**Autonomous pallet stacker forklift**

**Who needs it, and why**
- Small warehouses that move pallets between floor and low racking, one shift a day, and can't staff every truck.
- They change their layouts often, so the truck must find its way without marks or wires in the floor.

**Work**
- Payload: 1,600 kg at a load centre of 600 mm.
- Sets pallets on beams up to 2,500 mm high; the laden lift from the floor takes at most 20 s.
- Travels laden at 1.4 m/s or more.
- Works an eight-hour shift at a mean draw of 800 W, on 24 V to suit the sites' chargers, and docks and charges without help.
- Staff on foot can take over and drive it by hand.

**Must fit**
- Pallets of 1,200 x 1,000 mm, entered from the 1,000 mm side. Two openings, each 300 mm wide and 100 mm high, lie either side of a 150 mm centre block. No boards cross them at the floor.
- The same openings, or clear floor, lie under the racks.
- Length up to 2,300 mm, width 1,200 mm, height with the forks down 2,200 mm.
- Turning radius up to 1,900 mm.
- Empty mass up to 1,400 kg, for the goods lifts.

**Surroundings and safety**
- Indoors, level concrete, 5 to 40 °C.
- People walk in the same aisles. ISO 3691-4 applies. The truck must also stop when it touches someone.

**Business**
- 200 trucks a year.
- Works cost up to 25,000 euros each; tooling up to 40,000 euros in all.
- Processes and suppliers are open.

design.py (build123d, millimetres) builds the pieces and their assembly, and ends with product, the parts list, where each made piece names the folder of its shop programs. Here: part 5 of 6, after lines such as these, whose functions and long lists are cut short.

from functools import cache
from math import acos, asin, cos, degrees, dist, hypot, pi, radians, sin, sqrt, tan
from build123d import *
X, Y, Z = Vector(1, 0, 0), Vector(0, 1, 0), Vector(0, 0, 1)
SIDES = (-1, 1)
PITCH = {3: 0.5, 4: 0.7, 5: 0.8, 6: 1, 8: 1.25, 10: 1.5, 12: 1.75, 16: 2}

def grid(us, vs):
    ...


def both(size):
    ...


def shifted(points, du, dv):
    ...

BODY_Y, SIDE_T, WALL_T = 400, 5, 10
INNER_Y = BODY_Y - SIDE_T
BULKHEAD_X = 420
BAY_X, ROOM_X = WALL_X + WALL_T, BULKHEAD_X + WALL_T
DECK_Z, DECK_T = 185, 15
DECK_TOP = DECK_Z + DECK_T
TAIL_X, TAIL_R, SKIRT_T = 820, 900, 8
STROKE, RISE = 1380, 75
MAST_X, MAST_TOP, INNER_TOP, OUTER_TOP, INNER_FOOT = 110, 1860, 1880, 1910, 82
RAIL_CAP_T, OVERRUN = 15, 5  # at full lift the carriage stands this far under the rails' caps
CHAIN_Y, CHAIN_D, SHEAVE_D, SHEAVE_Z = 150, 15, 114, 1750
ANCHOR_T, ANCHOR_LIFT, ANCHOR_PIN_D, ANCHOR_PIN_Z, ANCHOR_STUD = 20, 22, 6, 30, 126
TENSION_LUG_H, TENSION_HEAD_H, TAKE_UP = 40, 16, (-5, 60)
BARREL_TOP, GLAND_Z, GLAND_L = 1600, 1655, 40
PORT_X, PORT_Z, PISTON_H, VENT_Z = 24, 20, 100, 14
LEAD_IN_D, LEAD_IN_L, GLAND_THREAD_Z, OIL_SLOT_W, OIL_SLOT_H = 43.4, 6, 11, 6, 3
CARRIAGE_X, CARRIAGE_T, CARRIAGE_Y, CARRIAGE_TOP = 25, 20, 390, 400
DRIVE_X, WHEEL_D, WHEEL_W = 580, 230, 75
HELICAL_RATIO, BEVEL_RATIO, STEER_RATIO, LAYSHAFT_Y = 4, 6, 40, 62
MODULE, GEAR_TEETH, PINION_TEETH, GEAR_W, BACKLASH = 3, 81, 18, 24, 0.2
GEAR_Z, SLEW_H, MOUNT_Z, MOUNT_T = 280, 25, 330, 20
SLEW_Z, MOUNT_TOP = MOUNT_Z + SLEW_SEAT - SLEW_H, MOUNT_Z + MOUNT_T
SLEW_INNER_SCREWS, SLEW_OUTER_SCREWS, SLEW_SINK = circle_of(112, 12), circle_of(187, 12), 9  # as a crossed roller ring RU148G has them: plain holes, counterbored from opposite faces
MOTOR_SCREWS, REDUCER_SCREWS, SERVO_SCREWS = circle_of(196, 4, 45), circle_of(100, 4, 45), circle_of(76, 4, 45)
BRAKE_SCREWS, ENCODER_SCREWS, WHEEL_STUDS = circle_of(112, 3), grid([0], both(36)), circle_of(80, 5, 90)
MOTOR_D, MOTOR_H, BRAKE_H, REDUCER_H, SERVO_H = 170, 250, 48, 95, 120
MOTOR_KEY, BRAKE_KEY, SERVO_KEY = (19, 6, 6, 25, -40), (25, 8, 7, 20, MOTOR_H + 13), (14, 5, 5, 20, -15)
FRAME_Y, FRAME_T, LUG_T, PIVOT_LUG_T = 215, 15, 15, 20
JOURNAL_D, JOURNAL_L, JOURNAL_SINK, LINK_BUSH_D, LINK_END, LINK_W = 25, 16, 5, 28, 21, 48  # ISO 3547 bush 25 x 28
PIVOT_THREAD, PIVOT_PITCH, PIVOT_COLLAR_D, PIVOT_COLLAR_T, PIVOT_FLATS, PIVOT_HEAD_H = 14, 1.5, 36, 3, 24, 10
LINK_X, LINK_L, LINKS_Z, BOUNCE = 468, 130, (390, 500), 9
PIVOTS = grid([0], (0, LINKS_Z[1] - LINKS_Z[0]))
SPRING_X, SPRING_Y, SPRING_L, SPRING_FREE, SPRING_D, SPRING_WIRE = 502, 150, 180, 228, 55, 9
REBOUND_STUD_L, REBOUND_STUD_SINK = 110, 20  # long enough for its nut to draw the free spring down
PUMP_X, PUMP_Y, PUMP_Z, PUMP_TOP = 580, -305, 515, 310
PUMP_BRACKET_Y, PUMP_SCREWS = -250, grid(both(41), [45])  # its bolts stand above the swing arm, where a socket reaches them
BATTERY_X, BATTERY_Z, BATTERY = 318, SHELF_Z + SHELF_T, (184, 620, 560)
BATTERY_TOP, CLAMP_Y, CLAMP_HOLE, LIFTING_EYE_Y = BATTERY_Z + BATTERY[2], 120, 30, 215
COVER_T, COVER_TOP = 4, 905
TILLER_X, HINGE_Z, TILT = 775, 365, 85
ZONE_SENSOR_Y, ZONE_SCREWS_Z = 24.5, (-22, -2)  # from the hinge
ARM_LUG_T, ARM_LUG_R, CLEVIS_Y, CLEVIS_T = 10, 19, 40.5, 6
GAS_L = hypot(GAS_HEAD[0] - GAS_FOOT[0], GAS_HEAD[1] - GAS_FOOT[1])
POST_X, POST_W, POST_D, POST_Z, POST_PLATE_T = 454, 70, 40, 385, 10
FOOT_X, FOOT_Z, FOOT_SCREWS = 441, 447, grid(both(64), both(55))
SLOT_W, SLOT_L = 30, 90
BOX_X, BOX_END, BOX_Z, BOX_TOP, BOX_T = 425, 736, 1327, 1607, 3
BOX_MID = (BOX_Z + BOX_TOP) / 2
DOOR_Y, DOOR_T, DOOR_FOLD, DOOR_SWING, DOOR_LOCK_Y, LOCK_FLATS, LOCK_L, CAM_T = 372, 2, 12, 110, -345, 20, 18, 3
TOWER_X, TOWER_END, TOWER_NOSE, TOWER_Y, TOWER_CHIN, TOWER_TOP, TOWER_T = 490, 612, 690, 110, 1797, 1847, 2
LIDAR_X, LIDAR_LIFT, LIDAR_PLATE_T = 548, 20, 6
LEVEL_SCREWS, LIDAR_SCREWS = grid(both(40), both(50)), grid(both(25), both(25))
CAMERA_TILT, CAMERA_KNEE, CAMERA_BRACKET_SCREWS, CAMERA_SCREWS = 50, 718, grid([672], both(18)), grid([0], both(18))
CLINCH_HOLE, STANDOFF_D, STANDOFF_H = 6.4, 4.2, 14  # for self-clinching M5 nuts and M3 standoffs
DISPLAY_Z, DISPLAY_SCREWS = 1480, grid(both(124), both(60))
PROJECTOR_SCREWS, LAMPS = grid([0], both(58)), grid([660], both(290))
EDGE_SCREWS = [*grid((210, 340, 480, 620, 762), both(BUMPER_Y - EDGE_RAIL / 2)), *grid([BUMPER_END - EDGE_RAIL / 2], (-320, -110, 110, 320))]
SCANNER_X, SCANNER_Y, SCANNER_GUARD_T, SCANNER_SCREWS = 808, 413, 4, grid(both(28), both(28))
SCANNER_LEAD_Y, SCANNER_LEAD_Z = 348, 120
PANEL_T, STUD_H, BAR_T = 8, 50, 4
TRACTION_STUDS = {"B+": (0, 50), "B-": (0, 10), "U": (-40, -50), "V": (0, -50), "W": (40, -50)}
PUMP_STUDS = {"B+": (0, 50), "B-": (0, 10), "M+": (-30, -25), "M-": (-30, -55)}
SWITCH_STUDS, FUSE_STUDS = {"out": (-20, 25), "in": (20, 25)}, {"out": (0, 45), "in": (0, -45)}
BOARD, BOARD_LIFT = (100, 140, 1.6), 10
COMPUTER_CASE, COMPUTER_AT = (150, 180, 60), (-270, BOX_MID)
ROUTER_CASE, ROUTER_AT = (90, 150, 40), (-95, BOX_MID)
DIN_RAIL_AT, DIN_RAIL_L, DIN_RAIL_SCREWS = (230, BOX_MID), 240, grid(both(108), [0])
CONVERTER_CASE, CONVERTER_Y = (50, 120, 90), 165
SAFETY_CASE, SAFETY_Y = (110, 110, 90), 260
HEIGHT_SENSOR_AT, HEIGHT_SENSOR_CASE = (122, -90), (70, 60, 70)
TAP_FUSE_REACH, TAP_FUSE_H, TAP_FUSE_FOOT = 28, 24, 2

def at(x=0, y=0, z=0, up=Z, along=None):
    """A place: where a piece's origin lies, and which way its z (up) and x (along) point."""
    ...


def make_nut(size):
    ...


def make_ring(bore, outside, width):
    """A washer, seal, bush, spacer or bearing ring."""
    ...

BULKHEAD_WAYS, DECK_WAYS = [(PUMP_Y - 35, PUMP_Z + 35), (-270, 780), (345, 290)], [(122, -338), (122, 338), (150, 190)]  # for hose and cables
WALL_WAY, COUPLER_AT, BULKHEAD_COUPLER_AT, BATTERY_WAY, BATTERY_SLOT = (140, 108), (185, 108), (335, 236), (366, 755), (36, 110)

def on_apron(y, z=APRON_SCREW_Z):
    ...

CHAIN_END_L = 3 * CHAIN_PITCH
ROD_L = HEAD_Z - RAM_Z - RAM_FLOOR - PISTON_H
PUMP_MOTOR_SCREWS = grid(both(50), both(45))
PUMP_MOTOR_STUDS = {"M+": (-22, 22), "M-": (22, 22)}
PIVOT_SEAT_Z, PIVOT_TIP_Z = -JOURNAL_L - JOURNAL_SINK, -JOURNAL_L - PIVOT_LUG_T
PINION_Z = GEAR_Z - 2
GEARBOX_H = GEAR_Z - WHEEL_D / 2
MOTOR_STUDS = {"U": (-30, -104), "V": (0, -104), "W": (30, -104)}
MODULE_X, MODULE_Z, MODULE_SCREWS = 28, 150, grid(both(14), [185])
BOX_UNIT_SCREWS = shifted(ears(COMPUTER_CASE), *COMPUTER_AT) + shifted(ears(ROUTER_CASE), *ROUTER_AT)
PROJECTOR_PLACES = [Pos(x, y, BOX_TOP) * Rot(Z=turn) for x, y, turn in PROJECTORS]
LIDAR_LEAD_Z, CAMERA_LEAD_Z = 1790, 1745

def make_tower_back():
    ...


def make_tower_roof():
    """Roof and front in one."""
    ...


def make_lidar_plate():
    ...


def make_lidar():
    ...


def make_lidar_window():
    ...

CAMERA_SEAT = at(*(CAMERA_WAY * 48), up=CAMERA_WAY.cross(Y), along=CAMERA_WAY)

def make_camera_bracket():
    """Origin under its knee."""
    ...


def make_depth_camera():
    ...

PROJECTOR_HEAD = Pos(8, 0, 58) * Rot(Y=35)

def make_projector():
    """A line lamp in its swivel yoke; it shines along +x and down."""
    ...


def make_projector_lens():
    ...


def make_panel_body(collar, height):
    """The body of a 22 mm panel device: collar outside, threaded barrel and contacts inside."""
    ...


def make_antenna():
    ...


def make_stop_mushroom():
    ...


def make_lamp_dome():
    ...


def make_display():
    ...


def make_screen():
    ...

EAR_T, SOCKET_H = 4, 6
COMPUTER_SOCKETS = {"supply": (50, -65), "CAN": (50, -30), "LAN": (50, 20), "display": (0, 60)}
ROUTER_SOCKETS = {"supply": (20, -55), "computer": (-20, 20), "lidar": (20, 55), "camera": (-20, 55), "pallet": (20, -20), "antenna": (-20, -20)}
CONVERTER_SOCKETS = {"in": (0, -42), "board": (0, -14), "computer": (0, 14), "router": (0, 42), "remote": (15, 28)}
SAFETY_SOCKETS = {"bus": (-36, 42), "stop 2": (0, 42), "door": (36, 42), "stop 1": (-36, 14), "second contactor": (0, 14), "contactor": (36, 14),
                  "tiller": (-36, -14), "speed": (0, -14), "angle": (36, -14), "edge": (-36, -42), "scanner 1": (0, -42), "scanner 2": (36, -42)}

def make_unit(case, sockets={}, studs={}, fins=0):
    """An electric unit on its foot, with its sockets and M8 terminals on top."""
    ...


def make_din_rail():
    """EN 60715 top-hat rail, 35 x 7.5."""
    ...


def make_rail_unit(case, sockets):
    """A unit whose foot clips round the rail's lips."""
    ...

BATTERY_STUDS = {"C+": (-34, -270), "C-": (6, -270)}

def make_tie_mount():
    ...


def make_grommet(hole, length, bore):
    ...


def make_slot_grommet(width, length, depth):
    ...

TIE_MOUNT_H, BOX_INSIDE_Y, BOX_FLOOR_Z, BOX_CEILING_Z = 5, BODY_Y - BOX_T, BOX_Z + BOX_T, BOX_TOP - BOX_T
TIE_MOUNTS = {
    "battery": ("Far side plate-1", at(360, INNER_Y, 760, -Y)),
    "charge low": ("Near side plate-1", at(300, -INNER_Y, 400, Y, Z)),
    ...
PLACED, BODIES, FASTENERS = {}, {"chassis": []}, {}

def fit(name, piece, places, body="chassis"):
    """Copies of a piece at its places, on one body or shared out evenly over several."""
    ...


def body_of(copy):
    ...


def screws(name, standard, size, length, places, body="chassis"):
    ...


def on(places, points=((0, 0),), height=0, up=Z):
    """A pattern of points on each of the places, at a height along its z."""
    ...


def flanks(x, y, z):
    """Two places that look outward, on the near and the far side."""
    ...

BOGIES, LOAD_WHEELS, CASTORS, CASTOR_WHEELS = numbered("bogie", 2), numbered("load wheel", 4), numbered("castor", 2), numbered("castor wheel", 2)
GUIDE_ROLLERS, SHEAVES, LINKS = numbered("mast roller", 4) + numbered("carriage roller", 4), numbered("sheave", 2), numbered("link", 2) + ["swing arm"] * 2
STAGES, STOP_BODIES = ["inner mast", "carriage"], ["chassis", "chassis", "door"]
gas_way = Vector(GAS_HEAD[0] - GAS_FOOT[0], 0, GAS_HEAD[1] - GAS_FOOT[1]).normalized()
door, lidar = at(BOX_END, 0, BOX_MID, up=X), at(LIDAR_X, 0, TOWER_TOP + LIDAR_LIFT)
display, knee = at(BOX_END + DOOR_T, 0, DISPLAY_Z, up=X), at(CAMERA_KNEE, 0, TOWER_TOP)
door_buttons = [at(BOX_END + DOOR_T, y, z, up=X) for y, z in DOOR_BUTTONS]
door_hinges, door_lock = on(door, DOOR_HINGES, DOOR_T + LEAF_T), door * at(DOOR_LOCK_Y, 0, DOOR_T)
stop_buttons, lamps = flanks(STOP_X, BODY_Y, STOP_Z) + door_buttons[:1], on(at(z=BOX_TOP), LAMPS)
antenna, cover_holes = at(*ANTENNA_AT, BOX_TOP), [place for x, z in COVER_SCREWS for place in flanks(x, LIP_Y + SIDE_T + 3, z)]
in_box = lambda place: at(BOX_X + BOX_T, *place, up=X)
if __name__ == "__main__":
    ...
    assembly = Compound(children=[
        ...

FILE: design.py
        *fit("Tower back", make_tower_back(), at(TOWER_X, 0, BOX_TOP)),  # Tower back
        *fit("Tower roof", make_tower_roof(), at(TOWER_X, 0, BOX_TOP)),  # Tower roof
        *fit("Levelling spacer", make_ring(5.3, 12, LIDAR_LIFT), on(lidar, LEVEL_SCREWS, -LIDAR_LIFT)),  # Levelling spacer
        *fit("Lidar plate", make_lidar_plate(), lidar),  # Lidar plate
        *screws("Levelling screw", "ISO4762", 5, 35, on(lidar, LEVEL_SCREWS, LIDAR_PLATE_T)),  # Levelling screw
        *fit("Navigation lidar", make_lidar(), on(lidar, height=LIDAR_PLATE_T)),  # Navigation lidar
        *fit("Lidar window", make_lidar_window(), on(lidar, height=LIDAR_PLATE_T)),  # Lidar window
        *screws("Lidar screw", "ISO4762", 5, 12, on(lidar, LIDAR_SCREWS, up=-Z)),  # Lidar screw
        *fit("Camera bracket", make_camera_bracket(), knee),  # Camera bracket
        *screws("Bracket screw", "ISO7380", 5, 10, on(at(z=TOWER_TOP + 3), CAMERA_BRACKET_SCREWS)),  # Bracket screw
        *fit("Depth camera", make_depth_camera(), knee * CAMERA_SEAT),  # Depth camera
        *screws("Camera screw", "ISO7380", 5, 10, on(knee * CAMERA_SEAT, CAMERA_SCREWS, 3)),  # Camera screw
        *fit("Line projector", make_projector(), PROJECTOR_PLACES),  # Line projector
        *fit("Projector lens", make_projector_lens(), [place * PROJECTOR_HEAD for place in PROJECTOR_PLACES]),  # Projector lens
        *screws("Projector screw", "ISO7380", 5, 10, on(PROJECTOR_PLACES, PROJECTOR_SCREWS, 3)),  # Projector screw
        *fit("Signal lamp", make_panel_body(40, 50), lamps),  # Signal lamp
        *fit("Lamp dome", make_lamp_dome(), lamps),  # Lamp dome
        *fit("Antenna", make_antenna(), antenna),  # Antenna
        *fit("Stop button", make_panel_body(60, 3), stop_buttons, STOP_BODIES),  # Stop button
        *fit("Stop mushroom", make_stop_mushroom(), stop_buttons, STOP_BODIES),  # Stop mushroom
        *fit("Key switch", make_panel_body(30, 16), door_buttons[1], "door"),  # Key switch
        *fit("Reset button", make_panel_body(30, 10), door_buttons[2], "door"),  # Reset button
        *fit("Panel nut", make_nut(22), on([*stop_buttons[:2], *lamps, antenna], height=-BOX_T, up=-Z) + on([*door_buttons, door_lock], height=-DOOR_T, up=-Z), ["chassis"] * 5 + ["door"] * 4),  # Panel nut
        *fit("Display", make_display(), display, "door"),  # Display
        *fit("Screen", make_screen(), display, "door"),  # Screen
        *screws("Display screw", "ISO7380", 4, 8, on(display, DISPLAY_SCREWS, -DOOR_T, -Z), "door"),  # Display screw
        *fit("Navigation computer", make_unit(COMPUTER_CASE, COMPUTER_SOCKETS, fins=7), in_box(COMPUTER_AT)),  # Navigation computer
        *fit("Router", make_unit(ROUTER_CASE, ROUTER_SOCKETS), in_box(ROUTER_AT)),  # Router
        *fit("DIN rail", make_din_rail(), in_box(DIN_RAIL_AT)),  # DIN rail
        *fit("Converter", make_rail_unit(CONVERTER_CASE, CONVERTER_SOCKETS), in_box((CONVERTER_Y, BOX_MID))),  # Converter
        *fit("Safety controller", make_rail_unit(SAFETY_CASE, SAFETY_SOCKETS), in_box((SAFETY_Y, BOX_MID))),  # Safety controller
        *fit("Unit nut", make_nut(5), on([in_box(p) for p in BOX_UNIT_SCREWS], height=EAR_T) + on(in_box(DIN_RAIL_AT), DIN_RAIL_SCREWS, 1)),  # Unit nut
        *fit("Bulkhead grommet", make_grommet(44, WALL_T, 39), on(at(ROOM_X, up=X), BULKHEAD_WAYS)),  # Bulkhead grommet
        *fit("Deck grommet", make_grommet(30, DECK_T, 26), on(at(DRIVE_X, 0, DECK_TOP), DECK_WAYS)),  # Deck grommet
        *fit("Tower grommet", make_grommet(20, BOX_T, 10), [at(TOWER_X, 0, LIDAR_LEAD_Z, up=-X), at(TOWER_END, 0, CAMERA_LEAD_Z, up=X)]),  # Tower grommet
        *fit("Wall grommet", make_grommet(36, WALL_T, 32), at(BAY_X, *WALL_WAY, up=X)),  # Wall grommet
        *fit("Skirt grommet", make_grommet(22, SKIRT_T, 18), on([on_apron(y, SCANNER_LEAD_Z) for y in both(SCANNER_LEAD_Y)], height=-COVER_T - SKIRT_T - 0.1, up=-Z)),  # Skirt grommet
        *fit("Roof grommet", make_grommet(14, BOX_T, 10), on(PROJECTOR_PLACES, height=-BOX_T, up=-Z)),  # Roof grommet
        *fit("Battery grommet", make_slot_grommet(*BATTERY_SLOT, WALL_T), at(BULKHEAD_X, *BATTERY_WAY, up=-X)),  # Battery grommet
        *fit("Post grommet", make_slot_grommet(SLOT_W, SLOT_L, SIDE_T + POST_PLATE_T + 3), on(flanks(POST_X, INNER_Y, FOOT_Z) + flanks(POST_X, BOX_INSIDE_Y, BOX_MID), up=-Z)),  # Post grommet
        *fit("Tie mount", make_tie_mount(), [place for _, place in TIE_MOUNTS.values()], [body_of(host) for host, _ in TIE_MOUNTS.values()]),  # Tie mount
    ])

    # ------------------------------------------------------------ pieces

    RED, BLACK, GREY, PLASTIC = "#cc3427 paint", "#2e3033 paint", "#3d3f43 paint", "#2b2c2f plastic"
    S235, S355, DC01, C45, CRMO = "mild steel S235", "structural steel S355", "steel DC01", "steel C45", "alloy steel 42CrMo4"

    def made(material, finish, *names, **more):
        return {name: {"folder": name.lower().replace(" ", "_"), "material": material, "finish": finish, **more} for name in names}

    def bought(name, finish, grams, material="steel", **more):
        return {"bought": name, "finish": finish, "material": material, "grams": grams, **more}

    def thread(size, start, end, male=False, pitch=None):
        return {"male": male, "d": size, "pitch": pitch or PITCH[size], "from": list(start), "to": list(end)}

    def threads(size, points, z0, z1, **more):
        return [thread(size, (u, v, z0), (u, v, z1), **more) for u, v in points]

    def terminals(studs):
        return threads(8, studs.values(), STUD_H, STUD_H - 18)

    def pivot_threads(side):
        half = PIVOT_LUG_T / 2
        return [thread(PIVOT_THREAD, (u, (half - JOURNAL_SINK) * side, v), (u, -half * side, v), pitch=PIVOT_PITCH) for u, v in PIVOTS]

    AXIS = [(0, 0)]
    BARREL_THREAD = threads(22, AXIS, 0, -16, male=True, pitch=1.5)
    PORT_THREAD = threads(16, AXIS, 0, -12, male=True, pitch=1.5)
    CASTOR = "heavy swivel castor 125 x 50, polyurethane, 600 kg"
    MAST_ROLLER = "mast roller bearing 35 x 77.5 x 32, sealed"
    SHEAVE_BEARING = "double-row ball bearing 3305-2RS, 25 x 62 x 25.4"
    SLEWING = "crossed roller slewing bearing RU148G, 90 x 210 x 25, sealed"
    GEARBOX = "helical-bevel wheel gearbox 24:1 with keyed 19 mm hollow input and taper roller bearings, oil filled"
    TRACTION_MOTOR = "induction motor 24 V 1.5 kW 3200 rpm, keyseats at both shaft ends"
    BRAKE = "spring-applied brake 16 N m with keyed hub, 24 V 30 W, with varistor"
    REDUCER = "planetary reducer 40:1, size 80, with keyed shaft and input"
    SERVO = "servo motor 24 V 400 W 3000 rpm with two-channel multiturn absolute safety encoder"
    POWER_UNIT = "gear pump 11 L/min 185 bar on a block with relief, check and 24 V lowering valves, and its 5 L tank filled with ISO VG32 oil"
    GAS_SPRING = "gas spring 8/18, 750 N, 30 stroke"
    TILLER_SWITCHES = "tiller switch module 24 V CAN, with thumbwheels, lift, lower and horn keys, and a belly switch with two wired NC contacts"
    SCANNER = "safety laser scanner 24 V 5 W, 270 degrees, with switched protective and warning fields"
    LIDAR = "navigation lidar 360 degrees, PoE 10 W"
    PROJECTOR = "red line lamp 24 V 12 W on a swivel yoke"
    LAMP = "signal lamp 24 V 2 W, 22 mm mount"
    STOP = "emergency stop button 22 mm, two NC contacts, 24 V 2 A"
    DISPLAY = "10 inch touch display, USB-C 8 W"
    DOOR_HINGE = "friction torque hinge 40 x 40, 1.5 N m, for a 2 mm overlay door, with a stop at 110 degrees"
    DOOR_LOCK = "quarter-turn lock M22 x 18 with 8 mm square insert, detent and stops"

    pieces = {
        **made(S355, RED, "Cross beam", "Leg bar", "Leg plate", "Rocker", "Swivel housing", "Arm lug"),
        **made(S235, RED, "Bulkhead", "Belly plate", "Ledge", "Near side plate", "Far side plate", "Post pad", "Deck", "Skirt", "Sill", "Bumper lug", "Pump bracket", "Cover rail",
               "Cover post", "Hood stay", "Battery shelf", "Battery guide", "Castor shim", "Tiller arm", "Long pin sleeve", "Short pin sleeve"),
        **made(DC01, RED, "Side cover"),
        **made(S355, BLACK, "Near outer rail", "Far outer rail", "Tie block", "Mast tie", "Mast foot", "Mast heel", "Beam block", "Anchor beam", "Inner rail", "Rail cap", "Inner tie", "Head plate", "Sheave cheek", "Pulley lug",
               "Guard post", "Tensioner lug", "Roller stub", "Cylinder barrel", "Carriage plate", "Carriage cheek", "Anchor bar", "Drive frame", "Spring shelf", "Link", "Swing arm", "Torsion bar",
               "Front wall", "Clevis base", "Clevis cheek", "Swivel dog", "Upper stop", "Lower stop"),
        **made(S355, BLACK, "Near frame lug", threads=pivot_threads(-1)),
        **made(S355, BLACK, "Far frame lug", "Drive cheek", threads=pivot_threads(1)),
        **made(CRMO, "blackened steel", "Link pivot screw", threads=threads(PIVOT_THREAD, AXIS, PIVOT_SEAT_Z - 2.5, PIVOT_TIP_Z, male=True, pitch=PIVOT_PITCH)),
        **made(CRMO, BLACK, "Spindle"),
        **made("structural steel S690QL", GREY, "Fork bar", "Fork deck"),
        **made(S235, BLACK, "Cylinder strap", "Spring lug", "Battery clamp"),
        **made(S235, GREY, "Fork nose", "Fork conduit", "Bumper plate", "Scanner guard", "Post", "Post foot", "Post flange"),
        **made(DC01, GREY, "Box wall", "Box floor", "Box roof", "Box door", "Tower side", "Tower back", "Tower roof", "Camera bracket"),
        **made(S355, BLACK, "Cylinder base", threads=[thread(16, (PORT_X, 0, PORT_Z), (PORT_X - 14, 0, PORT_Z), pitch=1.5)]),
        **made(S355, BLACK, "Cylinder head", threads=threads(45, AXIS, GLAND_Z - BARREL_TOP, GLAND_THREAD_Z, pitch=1.5)),
        **made("phosphor bronze", "bronze", "Gland", threads=threads(45, AXIS, -3, -GLAND_L, male=True, pitch=1.5)),
        **made("ductile iron", "steel", "Piston", threads=threads(16, AXIS, PISTON_H + 4, PISTON_H + 25, male=True)),
        **made(C45, "chrome", "Piston rod", threads=threads(16, AXIS, 0, 30) + threads(12, AXIS, ROD_L, ROD_L - 24)),
        **made(S355, BLACK, "Drive plate", threads=threads(12, grid([SPRING_X - DRIVE_X], both(SPRING_Y)), MOUNT_T, 0)),
        **made(C45, "zinc steel", "Spring post", threads=threads(12, AXIS, -3.5, -18, male=True)),
        **made(CRMO, "blackened steel", "Roller axle", "Bogie pin", "Sheave pin", "Steering gear", "Steering pinion"),
        **made(CRMO, "blackened steel", "Chain anchor", threads=threads(16, AXIS, -4, -ANCHOR_STUD, male=True)),
        **made(C45, "blackened steel", "Sheave", "Sheave spacer", "Spring stud", "Spring pin"),
        **made("spring steel", "blackened steel", "Drive spring", "Tensioner spring"),
        **made(S235, "zinc steel", "Pipe"),
        **made("aluminium 6061-T6", "aluminium", "Divider", "Controller plate", "Lidar plate", "Tensioner tube"),
        **made("copper", "#d9b9a6 copper", "Charging contact", "Pilot contact"),
        **made("copper", "copper", "Plus busbar", "Minus busbar", "Link busbar"),
        **made("acetal (POM)", PLASTIC, "Side pad", "Charging block"),
        **made("ABS", "#35373b plastic", "Hood", "Lid"),
        **made("ABS", "#cc3427 plastic", "Apron"),
        **made("PC", "clear", "Mast guard"),
        **made("PC-ABS", "#cc3427 plastic", "Tiller neck"),
        **made("PC-ABS", PLASTIC, "Tiller head"),
        **made("PA12", PLASTIC, "Tiller cowl"),
        **made("FR4", "green", "IO board"),
        **FASTENERS,
        **{name: {"bought": "ISO4032 M16"} for name in ("Anchor top nut", "Anchor nut", "Anchor lock nut")},
        **{f"Roller bearing {ring}": {"bought": "BEARING 6204"} for ring in ("inner", "outer")},
        **{f"Swivel bearing {ring}": {"bought": "BEARING 6005"} for ring in ("inner", "outer")},
        "Chain pin": bought("hardened anchor pin with head for leaf chain LH1044", "blackened steel", 8),
        "Chain pin clip": {"bought": "DIN6799 4"},
        "Wheel nut": {"bought": "ISO4032 M12 thread lock"},
        "Unit nut": {"bought": "ISO7040 M5"},
        **{name: {"bought": "CLINCH M5"} for name in ("Clinch nut", "Hinge nut")},
        "Clinch stud": {"bought": "STUD M5x15"},
        "Standoff": {"bought": f"STANDOFF M3x{STANDOFF_H}"},
        "Side cover washer": bought("DIN 7349 washer 5.3 x 15 x 2", "zinc steel", 2.5),
        "Clamp washer": bought("DIN 7349 washer 8.4 x 21 x 4", "zinc steel", 9),
        "Rebound washer": {"bought": "ISO7089 M10"},
        "Rebound nut": {"bought": "ISO7040 M10"},
        "Rebound stud": bought("DIN 976 stud M10 x 110, 8.8, with thread lock", "zinc steel", 55, threads=threads(10, AXIS, 0, REBOUND_STUD_L, male=True)),
        "Cover washer": bought("ISO 7093 washer 6.4 x 18 x 1.6", "blackened steel", 2.8),
        **{name: bought("DIN 6885 A parallel key {} x {} x {}".format(*key[1:]), "steel", grams) for name, key, grams in (("Motor key", MOTOR_KEY, 7), ("Brake key", BRAKE_KEY, 8), ("Servo key", SERVO_KEY, 4))},
        "Contact washer": {"bought": "ISO7089 M8"},
        "Contact sleeve": bought("copper spacer sleeve 8.4 x 14 x 7", "copper", 6, "copper"),
        "Cover sleeve": bought("compression limiter sleeve 6.1 x 9 x 4", "zinc steel", 1.1),
        **{name: bought(f"push-in cable grommet {size}", "black rubber", grams, "rubber EPDM") for name, size, grams in (("Bulkhead grommet", 44, 5), ("Deck grommet", 30, 3),
           ("Tower grommet", 20, 2), ("Wall grommet", 36, 4), ("Skirt grommet", 22, 2), ("Roof grommet", 14, 1), ("Battery grommet", "36 x 110", 8), ("Post grommet", "30 x 90", 9))},
        "Spring clip": {"bought": "DIN6799 6"},
        "Roller shim": bought("DIN 988 shim washer 20 x 28 x 1", "steel", 2),
        "Pad shim": bought("shim washer 13 x 24 x 0.5", "steel", 1),
        "Pinion washer": bought("end washer 6.4 x 30 x 2", "zinc steel", 10),
        "Rebound sleeve": bought("spacer sleeve 10.2 x 13 x 31", "zinc steel", 12),
        "Levelling spacer": bought("spacer sleeve 5.3 x 12 x 20", "aluminium", 5, "aluminium"),
        "Roller circlip": bought("DIN 471 circlip 35 x 1.5", "blackened steel", 5, "spring steel", flexible=True),
        "Sheave circlip": bought("DIN 471 circlip 25 x 1.2", "blackened steel", 3, "spring steel", flexible=True),
        "Spindle circlip": bought("DIN 471 circlip 25 x 1.2", "blackened steel", 3, "spring steel", flexible=True),
        "Piston circlip": bought("DIN 471 circlip 30 x 1.5", "blackened steel", 3, "spring steel", flexible=True),
        "Tensioner circlip": bought("DIN 471 circlip 12 x 1", "blackened steel", 0.6, "spring steel", flexible=True),
        "Guide ring": bought("split piston guide ring 40 x 37 x 9.5, bronze-filled PTFE", "#6b5a3a plastic", 4, "PTFE", flexible=True),
        "Piston washer": bought("support washer 30 x 37 x 2", "steel", 6),
        "Link bush": bought("wrapped plain bush 25 x 28 x 15, PTFE lined, needs no grease", "bronze", 15, "bronze"),
        "Rocker bush": bought("wrapped plain bush 20 x 23 x 8, PTFE lined, needs no grease", "bronze", 6, "bronze"),
        "Pivot bush": bought("wrapped plain bush 12 x 14 x 6, PTFE lined, needs no grease", "bronze", 2, "bronze"),
        "Friction ring": bought("polyurethane friction ring 25 x 42 x 10, 90 Shore A, greased", "black rubber", 11, "rubber AU"),
        "Tiller pivot screw": bought("shoulder screw 12 x 8, M10, with thread lock", "blackened steel", 30, threads=threads(10, AXIS, -8, -8 - ARM_LUG_T, male=True)),
        "Pulley screw": bought("shoulder screw 12 x 16, M10, with thread lock", "blackened steel", 38, threads=threads(10, AXIS, -16, -30, male=True)),
        "Cable pulley": bought("grooved cable pulley 116, plain bore 12", PLASTIC, 200, "PA6"),
        "Cable gland": bought("cable gland M12 x 1.5", PLASTIC, 4, "PA6", threads=threads(12, AXIS, 0, -8, male=True, pitch=1.5)),
        "Tie mount": bought("adhesive cable tie mount 28 x 28", PLASTIC, 2, "PA6"),
        "Panel nut": bought("panel nut M22 x 1.5", PLASTIC, 2, "PA6", threads=threads(22, AXIS, 0, 6, pitch=1.5)),
        "Board spacer": bought("hexagon spacer M3 x 10, male and female", "brass", 2, "brass", threads=threads(3, AXIS, 0, -5, male=True) + threads(3, AXIS, BOARD_LIFT, 3)),
        "Load roller": bought("load wheel 85 x 70, polyurethane on steel, 800 kg", "#6b2a1e plastic", 1100),
        "Drive wheel": bought("drive wheel 230 x 75, polyurethane on iron, 1200 kg", "#6b2a1e plastic", 7500),
        "Castor plate": bought(CASTOR, "zinc steel", 1300),
        "Castor fork": bought(CASTOR, "zinc steel", 1200),
        "Castor wheel": bought(CASTOR, "#6b2a1e plastic", 1700),
        "Mast roller": bought(MAST_ROLLER, "steel", 500),
        "Mast roller inner": bought(MAST_ROLLER, "steel", 140),
        "Sheave bearing inner": bought(SHEAVE_BEARING, "steel", 110),
        "Sheave bearing outer": bought(SHEAVE_BEARING, "steel", 240),
        "Chain end": bought("leaf chain LH1044, 15.875 pitch, 89 kN, 121 links with inner end links; two copies are the ends of one chain", "blackened steel", 90),
        "Rod seal": bought("U-cup rod seal 32 x 38 x 4.5, NBR", "black rubber", 2, "rubber NBR"),
        "Rod wiper": bought("rod wiper 32 x 40 x 5, NBR", "black rubber", 3, "rubber NBR"),
        "Piston seal": bought("U-cup piston seal 40 x 30 x 6.5, polyurethane, 250 bar", "black rubber", 5, "rubber AU"),
        "Breather": bought("sintered breather M5", "brass", 2, "brass", threads=threads(5, AXIS, 0, -5, male=True)),
        "Bleed screw": bought("bleed screw M5 with collar", "zinc steel", 3, threads=threads(5, AXIS, 0, -4.8, male=True)),
        "Bleed seal": bought("self-centring bonded seal M5, 9 x 1, steel with NBR lip", "zinc steel", 0.3),
        "Pressure switch": bought("electronic pressure switch 250 bar, 24 V, PNP outputs for overload and slack chains", "steel", 90, threads=PORT_THREAD),
        "Burst valve": bought("hose-burst valve in a straight fitting M16 x 1.5 for 10 mm pipe", "zinc steel", 160, threads=PORT_THREAD),
        "Pipe union": bought("cutting-ring fitting M16 x 1.5 for 10 mm pipe", "zinc steel", 65, threads=PORT_THREAD),
        "Hose adapter": bought("hose adapter M16 x 1.5", "zinc steel", 70, threads=PORT_THREAD),
        "Pump block": bought(POWER_UNIT, "aluminium", 4500, "aluminium", threads=threads(6, PUMP_MOTOR_SCREWS, 70, 55)
                             + [thread(10, (u, PUMP_BRACKET_Y - PUMP_Y, v), (u, PUMP_BRACKET_Y - PUMP_Y - 18, v)) for u, v in PUMP_SCREWS]),
        "Pump motor": bought("DC pump motor 24 V 3.5 kW, with suppression", "black paint", 13200, threads=threads(8, PUMP_MOTOR_STUDS.values(), PUMP_TOP, PUMP_TOP - 18)),
        "Oil tank": bought(POWER_UNIT, "#e8e4d4 plastic", 4600, "HDPE"),
        "Slewing outer ring": bought(SLEWING, "steel", 3100),
        "Slewing inner ring": bought(SLEWING, "steel", 1800),
        "Gearbox housing": bought(GEARBOX, "#55606a paint", 16000, "cast iron", threads=threads(8, SLEW_INNER_SCREWS, GEARBOX_H, GEARBOX_H - 20)),
        "Gearbox input": bought(GEARBOX, "steel", 500),
        "Gearbox layshaft": bought(GEARBOX, "steel", 1100),
        "Gearbox output": bought(GEARBOX, "steel", 3900, threads=threads(12, WHEEL_STUDS, -2, -18, male=True)),
        "Traction stator": bought(TRACTION_MOTOR, "aluminium", 15000, threads=threads(8, MOTOR_STUDS.values(), MOTOR_H, MOTOR_H - 18) + threads(6, BRAKE_SCREWS, MOTOR_H, MOTOR_H - 15)),
        "Traction rotor": bought(TRACTION_MOTOR, "steel", 8000),
        "Traction brake": bought(BRAKE, "blackened steel", 2300, threads=threads(4, ENCODER_SCREWS, BRAKE_H, BRAKE_H - 10)),
        "Brake disc": bought(BRAKE, "steel", 300),
        "Traction encoder": bought("hollow-shaft incremental safety encoder with two separate outputs, 24 V", PLASTIC, 200, "aluminium"),
        "Steering reducer": bought(REDUCER, "blackened steel", 1900, threads=threads(5, SERVO_SCREWS, REDUCER_H, REDUCER_H - 12)),
        "Reducer input": bought(REDUCER, "steel", 280),
        "Reducer output": bought(REDUCER, "steel", 850, threads=threads(6, AXIS, PINION_Z - MOUNT_TOP + 0.5, PINION_Z - MOUNT_TOP + 18)),
        "Steering stator": bought(SERVO, "black paint", 1100),
        "Steering rotor": bought(SERVO, "steel", 450),
        "Gas spring rod": bought(GAS_SPRING, "chrome", 45),
        "Gas spring tube": bought(GAS_SPRING, "black paint", 85),
        "Tiller switches": bought(TILLER_SWITCHES, PLASTIC, 260, "PA6", threads=[thread(5, (MODULE_X, y, z), (-MODULE_X, y, z)) for y, z in MODULE_SCREWS]),
        "Belly switch": bought(TILLER_SWITCHES, "#cc3427 plastic", 25, "PA6"),
        "Thumbwheel": bought(TILLER_SWITCHES, "#7a2a24 plastic", 15, "PA6"),
        "Tiller angle encoder": bought("hollow-shaft absolute encoder 24 V CAN", PLASTIC, 120, "aluminium"),

        "Drive zone sensor": bought("inductive sensor 8 x 8 x 59, side sensing 3 mm, 24 V PNP", "steel", 40, "zinc", threads=[thread(3, (0, 0, z), (-8, 0, z)) for z in ZONE_SCREWS_Z]),
        "Height encoder": bought("draw-wire absolute encoder 3 m, 24 V, CANopen Safety", PLASTIC, 600, "aluminium"),
        "Wire eye": bought("draw-wire end stud M5", "steel", 8, threads=threads(5, AXIS, 0, -12, male=True)),
        "Pallet camera": bought("time-of-flight pallet camera, PoE 8 W", PLASTIC, 250, "aluminium"),
        "Pallet sensor": bought("photoelectric proximity sensor M12 x 1, 24 V PNP", "steel", 25, "brass", threads=threads(12, AXIS, 0, -CARRIAGE_T - 10, male=True, pitch=1)),
        "Carriage node": bought("IP67 Ethernet input node, PoE 3 W, with a PoE outlet and three short-circuit-proof sensor ports", PLASTIC, 220, "aluminium"),
        "Wall coupler": bought("M12 Ethernet wall coupler, M16 x 1.5", "steel", 30, "brass", threads=threads(16, AXIS, 0, -WALL_T - 2, male=True, pitch=1.5)),
        "Fork tip sensor": bought("photoelectric sensor 24 V PNP", PLASTIC, 30, "ABS"),
        "Battery": bought("LiFePO4 traction battery 24 V 270 Ah in a weighted steel tray, with BMS protection, thermistors and charging contactor", "#26282b paint", 200000,
                          threads=threads(8, BATTERY_STUDS.values(), BATTERY[2] + 10, BATTERY[2] - 8) + threads(8, grid([BULKHEAD_X - CLAMP_HOLE - BATTERY_X], both(CLAMP_Y)), BATTERY[2], BATTERY[2] - 14)),
        "Traction controller": bought("AC traction motor controller 24 V 200 A with brake output, CAN", PLASTIC, 1700, "aluminium", threads=terminals(TRACTION_STUDS)),
        "Pump controller": bought("DC pump motor controller 24 V 275 A with proportional valve output, CAN", PLASTIC, 1200, "aluminium", threads=terminals(PUMP_STUDS)),
        "Steering controller": bought("servo controller 24 V 60 A, CAN", PLASTIC, 600, "aluminium"),
        "Main contactor": bought("contactor 24 V 250 A with mirror contact, two NO auxiliary contacts and coil diode", PLASTIC, 600, "PA6", threads=terminals(SWITCH_STUDS)),
        "Main fuse": bought("strip fuse 200 A in its holder", "#d8d4c8 plastic", 180, "PA6", threads=terminals(FUSE_STUDS)),
        "Tap fuse": bought("bolt-on terminal fuse 30 A in its holder", "#d8d4c8 plastic", 45, "PA6", threads=threads(8, [(TAP_FUSE_REACH, 0)], TAP_FUSE_H, TAP_FUSE_H - 18)),
        "Fuse box": bought("blade fuse box, 25 A for steering, 15 A for control and 5 A for precharge", PLASTIC, 120, "PA6"),
        "Precharge relay": bought("relay 24 V with one NO contact for 20 A and coil diode, flange mount", PLASTIC, 40, "PA6"),
        "Precharge resistor": bought("wirewound resistor 10 ohm in an aluminium housing, size HS50, with leads", "aluminium", 50, "aluminium"),
        "Horn": bought("electronic horn 24 V 5 W", PLASTIC, 70, "ABS"),
        "Safety edge": bought("pressure-sensitive safety edge on a steel rail, 60 deep with 48 of travel, 24 V", "#1d1d1f rubber", 5200, threads=threads(5, shifted(EDGE_SCREWS, -TAIL_X, 0), 0, -10)),
        "Safety scanner": bought(SCANNER, GREY, 1000, "aluminium", threads=threads(5, SCANNER_SCREWS, 0, 12)),
        "Scanner window": bought(SCANNER, "#141416 plastic", 200, "PC"),
        "Scanner display": bought(SCANNER, "#c9c9c0 plastic", 3, "PC"),
        "Navigation lidar": bought(LIDAR, "#8d9094 paint", 400, "aluminium", threads=threads(5, LIDAR_SCREWS, 0, 10)),
        "Lidar window": bought(LIDAR, "#141416 plastic", 80, "PC"),
        "Depth camera": bought("3D obstacle camera, PoE 8 W", "#39414e paint", 350, "aluminium", threads=threads(5, CAMERA_SCREWS, 0, -8)),
        "Line projector": bought(PROJECTOR, BLACK, 420, "aluminium"),
        "Projector lens": bought(PROJECTOR, "#ff3b2a plastic", 10, "PC"),
        "Signal lamp": bought(LAMP, PLASTIC, 60, "PC", threads=BARREL_THREAD),
        "Lamp dome": bought(LAMP, "#8fc0ff plastic", 25, "PC"),
        "Stop button": bought(STOP, "#e6c9a0 plastic", 45, "PA6", threads=BARREL_THREAD),
        "Stop mushroom": bought(STOP, "#d8241c plastic", 15, "PA6"),
        "Key switch": bought("key switch 22 mm for off, manual and automatic, with a contact for power and one for each mode, 24 V 2 A", "steel", 50, "zinc", threads=BARREL_THREAD),
        "Reset button": bought("push button 22 mm, 24 V 2 A", "#3a6fb0 plastic", 30, "PA6", threads=BARREL_THREAD),
        "Box leaf": bought(DOOR_HINGE, BLACK, 35, "zinc"),
        "Door leaf": bought(DOOR_HINGE, BLACK, 28, "zinc"),
        "Door lock": bought(DOOR_LOCK, BLACK, 40, "zinc", threads=BARREL_THREAD),
        "Lock insert": bought(DOOR_LOCK, "chrome", 16, "zinc", threads=threads(5, AXIS, 0.4 - LOCK_L - CAM_T, -10)),
        "Lock cam": bought("cranked cam 36 for a quarter-turn lock, grip 5", "zinc steel", 20),
        "Display": bought(DISPLAY, PLASTIC, 1100, "ABS", threads=threads(4, DISPLAY_SCREWS, 0, 7)),
        "Screen": bought(DISPLAY, "#dfe3e8 plastic", 70, "glass"),
        "Navigation computer": bought("fanless navigation computer 24 V 45 W with CAN", "aluminium", 2200, "aluminium"),
        "Router": bought("PoE Ethernet switch with WLAN radio and SMA socket for an outside antenna, 24 V 40 W", "#39414e paint", 650, "aluminium"),
        "Antenna": bought("WLAN rod antenna, 22 mm mount", PLASTIC, 45, "PC", threads=BARREL_THREAD),
        "DIN rail": bought("top-hat rail 35 x 7.5", "zinc steel", 85),
        "Converter": bought("isolated DC converter 24 V to 24 V 240 W with remote input and rail clip", "aluminium", 700, "aluminium"),
        "Safety controller": bought("safety controller 24 V 6 W, two channels, with speed and angle inputs, CANopen Safety and rail clip", "#e3c020 plastic", 550, "PC"),
        "Arm plug": bought("snap-in blanking plug 20", "#cc3427 plastic", 1, "LDPE"),
        "Post plug": bought("ribbed tube plug 70 x 40", PLASTIC, 12, "LDPE"),
    }

    # ------------------------------------------------------------ joins

    def copies(*names):
        """The copies of these pieces; a copy's own name stands for itself."""
        return [copy for name in names for copy in PLACED if name in (copy, copy.rpartition("-")[0])]

    def share(k, parts, *names):
        """The k-th of so many equal shares of each piece's copies."""
        return [copy for name in names for n, copy in enumerate(copies(name)) if n * parts // len(copies(name)) == k]

    @cache
    def extent(copy):
        place, piece = PLACED[copy]
        return (place * piece).bounding_box()

    def joined(kind, name, *others):
        """Joins each copy of a piece to those copies of the others that it lies against."""
        meet = lambda a, b: all(low <= high + 0.2 for low, high in zip((*a.min, *b.min), (*b.max, *a.max)))
        return [[a, b, kind] for a in copies(name) for b in copies(*others) if meet(extent(a), extent(b))]

    SIDE_PLATES, OUTER_RAILS, FRAME_LUGS = ((f"Near {name}", f"Far {name}") for name in ("side plate", "outer rail", "frame lug"))
    # MAG fillet welds; legs, fork noses and torsion bar are welded through, the cylinders oil-tight, the conduits, the box and the tower in stitches. Beads and weld bevels aren't drawn
    WELDS = [("Leg bar", "Cross beam", "Leg plate"), ("Leg plate", "Cross beam"), ("Front wall", "Cross beam", "Belly plate", "Ledge", "Cover rail", *SIDE_PLATES),
             ("Bulkhead", "Belly plate", "Ledge", "Deck", "Pump bracket", "Cover rail", *SIDE_PLATES), ("Post pad", *SIDE_PLATES), ("Deck", "Skirt", "Hood stay", *SIDE_PLATES),
             ("Sill", "Skirt"), ("Bumper lug", *SIDE_PLATES), ("Cover post", "Cover rail"), ("Guard post", *OUTER_RAILS), ("Tensioner lug", "Mast tie"),
             ("Tie block", "Mast tie", *OUTER_RAILS), ("Mast foot", *OUTER_RAILS), ("Mast heel", *OUTER_RAILS), ("Beam block", "Anchor beam", *OUTER_RAILS),
             ("Inner rail", "Rail cap", "Inner tie", "Head plate", *share(0, 2, "Roller stub")), ("Head plate", "Sheave cheek", "Pulley lug"), ("Cylinder barrel", "Cylinder base", "Cylinder head"),
             ("Carriage plate", "Carriage cheek", "Anchor bar", "Fork bar", "Fork deck"), ("Carriage cheek", "Anchor bar", *share(1, 2, "Roller stub")), ("Fork deck", "Fork bar", "Fork nose", "Fork conduit"),
             ("Fork nose", "Fork bar"), ("Battery guide", "Front wall", "Bulkhead"), ("Tiller arm", "Long pin sleeve", "Short pin sleeve"),
             ("Drive frame", *FRAME_LUGS, "Spring shelf"), ("Spring shelf", *FRAME_LUGS), ("Drive cheek", "Drive plate"), ("Torsion bar", "Swing arm"),
             ("Clevis base", "Spindle", "Swivel dog", "Clevis cheek", "Upper stop", "Lower stop", "Spring lug"), ("Clevis cheek", "Upper stop", "Lower stop"), ("Arm lug", "Tiller arm"),
             ("Post", "Post foot", "Post flange"), ("Box wall", "Box floor", "Box roof"), ("Tower side", "Box roof", "Tower back", "Tower roof"), ("Box roof", "Tower back", "Tower roof")]
    PRESSED = [("Roller axle", "Rocker", "Roller bearing inner"), ("Roller bearing outer", "Load roller"), ("Sheave bearing outer", "Sheave"), ("Roller stub", "Mast roller inner", "Side pad"),
               ("Rod wiper", "Gland"), ("Link bush", "Link", "Swing arm"), ("Swivel bearing outer", "Swivel housing"), ("Spring stud", "Spring lug"), ("Post plug", "Post"),
               ("Piston seal", "Piston"), ("Spindle", "Swivel bearing inner"), ("Rocker bush", "Rocker"), ("Pivot bush", "Clevis cheek"), ("Friction ring", "Swivel housing"),
               ("Traction rotor", "Motor key", "Brake key"), ("Steering rotor", "Servo key"),
               ("Bulkhead grommet", "Bulkhead"), ("Deck grommet", "Deck"), ("Tower grommet-1", "Tower roof"), ("Tower grommet-2", "Tower back"), ("Wall grommet", "Front wall"),
               ("Skirt grommet", "Skirt"), ("Roof grommet", "Box roof"), ("Battery grommet", "Bulkhead"), ("Post grommet", "Box wall", *SIDE_PLATES),
               ("Box wall", "Clinch stud", "Standoff", *share(0, 2, "Hinge nut")), ("Box door", *share(1, 2, "Hinge nut")),
               ("Box roof", *share(0, 2, "Clinch nut")), ("Tower roof", *share(1, 2, "Clinch nut"))]
    joins = [*(join for names in WELDS for join in joined("weld", *names)), *(join for names in PRESSED for join in joined("press", *names)),
             # circlips and guide rings are opened, and spring into their grooves
             *joined("snap", "Roller circlip", "Roller stub"), *joined("snap", "Sheave circlip", "Sheave pin"), *joined("snap", "Spindle circlip", "Spindle"), *joined("snap", "Piston circlip", "Piston"),
             *joined("snap", "Tensioner circlip", "Tensioner tube"), *joined("snap", "Guide ring", "Piston"), *joined("snap", "Arm plug", "Tiller arm"),
             # a union nut drives a cutting ring into the pipe, and a sprung latch grips the rail
             *joined("crimp", "Pipe", "Burst valve", "Pipe union"), *joined("clamp", "DIN rail", "Converter", "Safety controller"),
             *([f"Tie mount-{k + 1}", host, "glue"] for k, (host, _) in enumerate(TIE_MOUNTS.values()))]

    # ------------------------------------------------------------ motion

    def point(copy, x=0, y=0, z=0):
        return list((PLACED[copy][0] * Pos(x, y, z)).position)

    def hinge_at(name, base, moves, copy, axis, **more):
        return {"name": name, "type": "hinge", "on": base, "moves": moves, "at": point(copy), "axis": list(axis), **more}

    def slide_at(name, base, moves, copy, axis, **more):
        return {**hinge_at(name, base, moves, copy, axis, **more), "type": "slide"}

    LIFT, SWING = [-RISE, STROKE - RISE], round(degrees(asin(BOUNCE / LINK_L)), 2)
    joints = [
        slide_at("lift", "chassis", "inner mast", "Head plate-1", Z, range=LIFT),
        slide_at("carriage", "inner mast", "carriage", "Anchor bar-1", Z, range=[LIFT[0], LIFT[1] + OVERRUN]),
        *(hinge_at(name, STAGES[k // 4], name, f"Mast roller-{k + 1}", Y) for k, name in enumerate(GUIDE_ROLLERS)),
        *(hinge_at(name, "inner mast", name, f"Sheave-{k + 1}", Y) for k, name in enumerate(SHEAVES)),
        hinge_at("cable pulley", "inner mast", "cable pulley", "Cable pulley-1", Y),
        slide_at("cable tensioner", "chassis", "cable tensioner", "Tensioner tube-1", Z, range=list(TAKE_UP), holds_by="load"),
        *(hinge_at(name, "chassis", name, f"Bogie pin-{k + 1}", Y, range=[-5, 5]) for k, name in enumerate(BOGIES)),  # only the floor ends this range
        *(hinge_at(name, BOGIES[k // 2], name, f"Load roller-{k + 1}", Y) for k, name in enumerate(LOAD_WHEELS)),
        *(hinge_at(name, "chassis", name, f"Castor fork-{k + 1}", Z) for k, name in enumerate(CASTORS)),
        *(hinge_at(name, CASTORS[k], name, f"Castor wheel-{k + 1}", Y) for k, name in enumerate(CASTOR_WHEELS)),
        hinge_at("suspension", "chassis", "swing arm", "Swing arm-1", -Y, range=[-SWING, SWING]),
        *(hinge_at(name, "chassis", name, f"Link-{k + 1}", -Y, range=[-SWING, SWING]) for k, name in enumerate(LINKS[:2])),
        hinge_at("drive mount", "swing arm", "drive mount", "Link bush-6", Y, range=[-SWING, SWING]),
        hinge_at("steering", "drive mount", "steered gearbox", "Slewing inner ring-1", Z, range=[-90, 90]),
        hinge_at("steering pinion", "drive mount", "steering pinion", "Reducer output-1", Z),
        hinge_at("steering rotor", "drive mount", "steering rotor", "Steering rotor-1", Z),
        hinge_at("traction", "steered gearbox", "drive wheel", "Drive wheel-1", Y),
        hinge_at("layshaft", "steered gearbox", "layshaft", "Gearbox layshaft-1", Z),
        hinge_at("traction rotor", "drive mount", "traction rotor", "Traction rotor-1", Z),
        hinge_at("tiller swivel", "chassis", "tiller clevis", "Spindle-1", Z, range=[-90, 90], holds_by=["Friction ring-1", "Spindle-1"]),
        hinge_at("tiller", "tiller clevis", "tiller", "Tiller arm-1", Y, range=[0, TILT], holds_by="hand"),  # only while lowered: the gas spring holds it upright
        hinge_at("gas spring eye", "tiller clevis", "gas spring rod", "Gas spring rod-1", Y),
        slide_at("gas spring", "gas spring rod", "gas spring tube", "Gas spring rod-1", gas_way, range=[-30, 0]),
        hinge_at("door", "chassis", "door", "Door leaf-1", Z, range=[0, DOOR_SWING], after={"door lock": 90}, holds_by=["Box leaf-1", "Door leaf-1"]),
        hinge_at("door lock", "door", "lock cam", "Lock insert-1", X, range=[0, 90], holds_by=["Door lock-1", "Lock insert-1"]),
    ]
    loops = [*({"between": [name, "drive mount"], "at": point(f"Link-{k + 1}", LINK_L), "axis": list(Y)} for k, name in enumerate(LINKS[:2])),
             {"between": ["gas spring tube", "tiller"], "at": point("Gas spring tube-1", z=GAS_L), "axis": list(Y)}]
    stops = [{"joint": "lift", "at": LIFT[0], "between": ["Piston-1", "Cylinder base-1"]}, {"joint": "lift", "at": LIFT[1], "between": ["Piston-1", "Gland-1"]},
             {"joint": "carriage", "at": LIFT[1] + OVERRUN, "between": ["Carriage cheek-1", "Rail cap-1"]},
             *({"joint": "tiller swivel", "at": end, "between": ["Swivel dog-1", "Swivel housing-1"]} for end in both(90)),
             {"joint": "suspension", "at": SWING, "between": ["Spring post-1", "Spring shelf-1"]}, {"joint": "suspension", "at": -SWING, "between": ["Rebound washer-1", "Spring shelf-1"]},
             *({"joint": "cable tensioner", "at": end, "between": [copy, "Tensioner lug-1"]} for end, copy in zip(TAKE_UP, ("Tensioner circlip-1", "Tensioner tube-1"))),
             {"joint": "door", "at": 0, "between": ["Box door-1", "Box wall-1"]}, {"joint": "door", "at": DOOR_SWING, "between": ["Box door-1", "Box leaf-1"]},
             {"joint": "tiller", "at": 0, "between": ["Tiller arm-1", "Upper stop-1"]}, {"joint": "tiller", "at": TILT, "between": ["Arm lug-1", "Lower stop-1"]}]
    couples = [
        {"follows": "carriage", "drive": "lift", "ratio": 1, "cable": True},  # by two leaf chains
        {"follows": "steering pinion", "drive": "steering", "ratio": -GEAR_TEETH / PINION_TEETH, "between": ["Steering pinion-1", "Steering gear-1"]},
        {"follows": "steering rotor", "drive": "steering pinion", "ratio": STEER_RATIO, "between": ["Reducer input-1", "Reducer output-1"], "unit": True},
        {"follows": "layshaft", "drive": "traction", "ratio": BEVEL_RATIO, "between": ["Gearbox layshaft-1", "Gearbox output-1"], "unit": True},
        {"follows": "traction rotor", "drive": "layshaft", "ratio": -HELICAL_RATIO, "between": ["Gearbox input-1", "Gearbox layshaft-1"], "unit": True},
    ]

    def leaf_chain(k):
        x, y, z = point(f"Sheave-{k}")
        over = [["inner mast", [x + SHEAVE_D / 2 * cos(a), y, z + SHEAVE_D / 2 * sin(a)], [-sin(a), 0, cos(a)]] for a in (n * pi / 4 for n in range(5))]
        return {"d": CHAIN_D - 1, "finish": "blackened steel",
                "through": [["chassis", point(f"Chain end-{k}", z=CHAIN_END_L), list(Z)], *over, ["carriage", point(f"Chain end-{k + 2}", z=CHAIN_END_L), list(-Z)]]}

    draw_wire = {"d": 1, "finish": "steel", "through": [["chassis", point("Height encoder-1", z=HEIGHT_SENSOR_CASE[2]), list(Z)], ["carriage", point("Wire eye-1", z=14), list(Z)]]}

    # ------------------------------------------------------------ order of assembly

    def first(*names):
        return {"put": [name for name in names if name[0] == "@"] or copies(*names)}

    def put(way, travel, *names):
        return {**first(*names), "from": list(way), "travel": travel}

    def led(path, *names):
        return {**first(*names), "path": [list(move) for move in path]}

    def driven(*names, travel=45, then=()):
        """Steps for screws, nuts and rings, each along its own axis; then is the further way out of a closed room."""
        ways = {}
        for copy in copies(*names):
            ways.setdefault(tuple(round(v, 5) for v in PLACED[copy][0].z_axis.direction), []).append(copy)
        return [led([Vector(way) * travel, *then], *some) if then else put(way, travel, *some) for way, some in ways.items()]

    def group(name, *steps):
        return {"group": name, "steps": list(steps)}

    def load_wheel(k):
        return group(LOAD_WHEELS[k], first(f"Load roller-{k + 1}"), *driven(*share(k, 4, "Roller bearing inner", "Roller bearing outer"), travel=20),
                     put(Y, 90, f"Roller axle-{k + 1}"), *driven(*share(k, 4, "Roller shim"), travel=15))

    def bogie(k):
        return [load_wheel(2 * k), load_wheel(2 * k + 1), *(group(f"rocker {n}", first(f"Rocker-{n}"), *driven(f"Rocker bush-{n}", travel=15)) for n in (2 * k + 1, 2 * k + 2)),
                group(BOGIES[k], first(f"@rocker {2 * k + 1}"), put(Y, 20, "@" + LOAD_WHEELS[2 * k]), put(Y, 20, "@" + LOAD_WHEELS[2 * k + 1]), put(Y, 20, f"@rocker {2 * k + 2}")),
                put(Z, 100, "@" + BOGIES[k])]

    def cylinder(k):
        own = lambda *names: share(k, 2, *names)
        return [group(f"rod {k + 1}", first(*own("Piston")), *(put(Z * side, 55, ring) for side, ring in zip(SIDES, own("Guide ring"))),
                      *(put(-Z, 30, *own(name)) for name in ("Piston seal", "Piston washer", "Piston circlip")), put(Z, 40, *own("Piston rod"))),
                group(f"gland {k + 1}", first(*own("Gland")), put(Z, 20, *own("Rod seal")), put(Z, 20, *own("Rod wiper"))),
                group(f"cylinder {k + 1}", first(*own("Cylinder barrel")), put(-Z, 20, *own("Cylinder base")), put(Z, 20, *own("Cylinder head")),
                      put(Z, GLAND_Z, f"@rod {k + 1}"), put(Z, 200, f"@gland {k + 1}"), *driven(*own("Bleed seal")), *driven(*own("Breather", "Bleed screw")))]

    def anchor(k):
        own = lambda name: f"{name}-{k + 1}"
        return group(f"anchor {k + 1}", first(own("Chain anchor")), put(-Z, 90, own("Anchor top nut")), put(Z, 30, own("Chain end")), put(-Y, 35, own("Chain pin")),
                     put(-X, 20, own("Chain pin clip")))

    def hung(k):
        return [put(Z, 110, f"@anchor {k + 1}"), *driven(f"Anchor nut-{k + 1}", travel=90), *driven(f"Anchor lock nut-{k + 1}", travel=80)]

    def guide_rollers(k):
        return [step for names in (("Mast roller", "Mast roller inner"), ("Roller circlip",), ("Pad shim",), ("Side pad",)) for step in driven(*share(k, 2, *names), travel=35)]

    def sheave(k):
        return group(SHEAVES[k], first(f"Sheave-{k + 1}"), *driven(*share(k, 2, "Sheave bearing inner", "Sheave bearing outer")), *driven(*share(k, 2, "Sheave spacer"), travel=15))

    def mounts(*names):
        """Tie mounts by their own name, or by that of the piece they are bonded to."""
        return [f"Tie mount-{k + 1}" for k, (name, (host, _)) in enumerate(TIE_MOUNTS.items()) if name in names or host in copies(*names)]

    def fixings(start, end, travel=20, then=()):
        return [step for name in ("Cover sleeve", "Cover washer") for step in driven(*copies(name)[start:end], travel=travel, then=then)]

    def post(k):
        return group(f"post {k + 1}", first(f"Post-{k + 1}"), put(-Y * SIDES[k], 20, *share(k, 2, "Post foot", "Post flange")), *driven(*share(k, 2, "Post plug"), travel=20))

    order = [
        # the chassis is welded and painted, and takes its wheels
        first("Cross beam"), put(-X, 30, "Leg bar"), put(-X, 900, "Leg plate"), put(X, 30, "Front wall"), put(X, 30, "Belly plate", *share(0, 2, "Ledge", "Battery guide")),
        group("bulkhead", first("Bulkhead"), put(-X, 30, *share(1, 2, "Ledge", "Battery guide")), put(X, 30, "Deck", "Pump bracket"), put(X, 100, "Skirt"), put(-Z, 20, "Sill"), put(Z, 30, "Hood stay")),
        put(X, 60, "@bulkhead"), put(Z, 30, "Cover rail"), *driven("Cover post"),
        *(step for k, side in enumerate(SIDES) for step in (group(f"side {k + 1}", first(SIDE_PLATES[k]), put(-Y * side, 30, *share(k, 2, "Post pad")), put(Y * side, 30, *share(k, 2, "Bumper lug"))), put(Y * side, 60, f"@side {k + 1}"))),
        *bogie(0), *bogie(1), *driven("Bogie pin", travel=130), *driven("Bogie set screw"),
        put(-Z, 200, "Castor shim"), put(-Z, 200, "Castor plate", "Castor fork", "Castor wheel"), *driven("Castor bolt"),
        put(Z, 80, "Height encoder"), *driven("Sensor screw", "Wall coupler-1"), *driven("Wall coupler-2", then=[Z * 60, X * 400]), *driven("Bulkhead grommet", "Deck grommet", then=[X * 400]),
        *driven("Wall grommet", "Battery grommet", travel=60, then=[Z * 800]), *driven("Skirt grommet", travel=20, then=[-Z * 150]),

        # the mast is built beside it and craned on
        *(anchor(k) for k in range(4)), sheave(0), sheave(1), *cylinder(0), *cylinder(1),
        group("carriage", first("Carriage plate"), put(X, 30, "Carriage cheek"), put(X, 130, "Anchor bar"), *driven(*share(1, 2, "Roller stub")), put(-X, 30, "Fork bar"),
              put(-X, 1100, "Fork deck"), put(-Z, 110, "Fork nose", "Fork conduit"), *guide_rollers(1), *hung(2), *hung(3), put(-Z, 50, "Fork tip sensor"),
              *driven("Tip sensor screw", "Wire eye", "Cable gland-1"), *driven("Pallet camera", "Pallet sensor", "Carriage node", *mounts("carriage"), travel=110), *driven("Carriage unit screw", travel=110)),
        group("inner mast", first("Head plate"), put(-X, 120, "Inner rail"), put(Z, 20, "Rail cap"), put(X, 30, "Inner tie"), put(-Z, 30, "Sheave cheek", "Pulley lug"), *driven(*share(0, 2, "Roller stub")), *guide_rollers(0),
              put(X, 160, "@sheave 1"), put(X, 160, "@sheave 2"), put(Y, 70, "Sheave pin-1"), put(-Y, 70, "Sheave pin-2"), *driven("Sheave circlip", travel=12),
              put(-Z, 100, "Cable pulley"), *driven("Pulley screw", "Keeper screw"), put(-Z, 650, "@carriage")),
        group("tensioner", first("Tensioner tube"), *driven("Cable gland-2"), put(Z, 170, "Tensioner spring")),
        group("mast", first(*OUTER_RAILS), put(X, 30, "Tie block", "Beam block", "Mast heel", "Guard post"), put(X, 30, "Mast tie", "Anchor beam"), put(-Z, 30, "Mast foot"), put(-X, 150, "Tensioner lug"),
              led([Z * 20, -Y * 80], "@cylinder 1"), led([Z * 20, Y * 80], "@cylinder 2"), put(-Y, 70, "Cylinder strap-1"), put(Y, 70, "Cylinder strap-2"), *driven("Strap screw"),
              *hung(0), *hung(1), put(-X, 150, *mounts("Mast tie")), led([-Z * 60, -X * 150], "@tensioner"), put(Z, 50, "Tensioner circlip"),
              put(Z, OUTER_TOP, "@inner mast"), *driven("Rod screw", travel=70)),
        put(Z, 900, "@mast"), *driven("Mast foot bolt", "Mast heel bolt", travel=60), *driven("Mast tie bolt-1", "Mast tie bolt-3", then=[Y * 335, Z * 700]), *driven("Mast tie bolt-2", "Mast tie bolt-4", then=[-Y * 335, Z * 700]),

        # hydraulics
        *driven(*mounts("Front wall"), travel=25, then=[Z * 550, X * 800]), put(Z, 860, *mounts("Belly plate")), *(led([X * 60, Z * 400, -Y * 100 * side, Z * 400], f"Burst valve-{k + 1}") for k, side in enumerate(SIDES)),
        group("divider", first("Divider"), *driven("Pipe union", "Hose adapter", "Pressure switch")), put(Z, 860, "@divider"), *driven("Divider screw", travel=860),
        *(led([X * 13, Z * 400, -Y * 100 * side, Z * 400], f"Pipe-{k + 1}") for k, side in enumerate(SIDES)),
        group("power unit", first("Pump block", "Oil tank"), put(Z, 30, "Pump motor"), *driven("Pump motor screw", travel=220)),
        *driven(*mounts("battery", "charge low", "charge high", "bay"), travel=100, then=[Z * 750]),
        put(-Z, 200, *mounts("under deck")), *driven(*mounts("deck", "deck far", "deck near", "deck edge", "deck tiller", "tank", "near side", "far side"), travel=150, then=[X * 400]),
        put(Z, 760, "Battery shelf"), *driven("Shelf screw", travel=760),

        # the drive is built on a bench, where the rebound nuts draw its frame down on the springs; it is lowered in, and the power unit follows
        group("drive frame", first("Drive frame"), put(X, 30, *FRAME_LUGS), put(Z, 80, "Spring shelf")),
        *(group(name, first(f"Link-{k + 1}"), *driven(*share(k, 4, "Link bush"), travel=20)) for k, name in enumerate(LINKS[:2])),
        group("swing arm", first("Torsion bar"), put(-Y, 20, "Swing arm-1"), put(Y, 20, "Swing arm-2"), *driven(*share(1, 2, "Link bush"), travel=20, then=[Z * 60])),
        group("gearbox", first("Gearbox housing", "Gearbox input", "Gearbox layshaft", "Gearbox output"), put(-Y, 130, "Drive wheel"), *driven("Wheel nut")),
        group("servo", first("Steering stator", "Steering rotor"), put(X, 40, "Servo key")),
        group("traction motor", first("Traction stator", "Traction rotor"), put(X, 100, "Motor key", "Brake key")),
        group("drive", first("Drive plate"), put(Z, 20, "Drive cheek"), *driven("Spring post"), *driven("Rebound stud"),
              put(Z, 180, "Steering reducer", "Reducer input", "Reducer output"), *driven("Reducer screw"), put(-Z, 40, "Steering pinion"), *driven("Pinion washer"), *driven("Pinion screw"),
              put(-Z, 70, "Slewing inner ring", "Slewing outer ring"), *driven("Slewing screw"), put(-Z, 60, "Steering gear"), put(-Z, 60, "@gearbox"), *driven("Gearbox screw", travel=100),
              put(Z, 80, "@servo"), *driven("Servo screw"), put(Z, 250, "@traction motor"), *driven("Motor screw", "Motor terminal bolt"),
              put(Z, 80, "Traction brake", "Brake disc"), *driven("Brake screw", travel=70), put(Z, 30, "Traction encoder"), *driven("Encoder screw"), put(Z, 280, "Drive spring"),
              put(Z, 340, "@drive frame"), *(put(Z, 100, name) for name in ("Rebound sleeve", "Rebound washer", "Rebound nut")),
              put(-Y, 30, "@link 1"), put(Y, 30, "@link 2"), put(X, 260, "@swing arm"), *driven("Link pivot screw")),
        put(Z, 950, "@drive"), *driven("Drive bolt"), put(X, 300, "@power unit"), *driven("Pump bolt"),

        # controllers, charging plate and battery
        group("controllers", first("Controller plate"), put(X, 60, "Traction controller", "Pump controller", "Steering controller", "Main contactor", "Main fuse", "Fuse box", "Horn", "Precharge relay", "Precharge resistor"),
              *driven("Unit screw", "Board spacer", *mounts("Controller plate")), put(X, 60, "IO board-1"), *driven(*share(0, 2, "Board screw"))),
        put(X, 350, "@controllers"), *driven("Plate screw", travel=350), put(X, 30, "Plus busbar", "Minus busbar", "Link busbar"), put(X, 30, "Tap fuse"), *driven(*mounts("lip", "lip power", "lip signal", "lip low"), then=[X * 200]),
        group("charging plate", first("Charging block"), put(-Y, 20, "Charging contact", "Pilot contact"), put(Y, 20, "Contact sleeve"), *driven("Contact washer"),
              *driven("Contact bolt", "Pilot screw")),
        put(-Y, 30, "@charging plate"), *driven("Charging block screw"),
        put(Z, 760, "Battery"), put(Z, 130, "Battery clamp"), *driven("Clamp washer", travel=25), *driven("Clamp bolt", "Terminal bolt", travel=25),

        # tiller
        group("tiller arm", first("Tiller arm"), put(-Y, 50, "Arm lug-1", "Long pin sleeve"), put(Y, 20, "Arm lug-2", "Short pin sleeve")),
        group("clevis", first("Spindle"), put(Z, 20, "Clevis base"), put(X, 30, "Swivel dog"), put(Z, 20, "Spring lug"), put(Z, 50, "Clevis cheek"), put(Z, 120, "Upper stop", "Lower stop"),
              led([-Y * 12, Z * 100], "Spring stud"), put(Z, 100, "Drive zone sensor"), *driven("Zone sensor screw", "Pivot bush")),
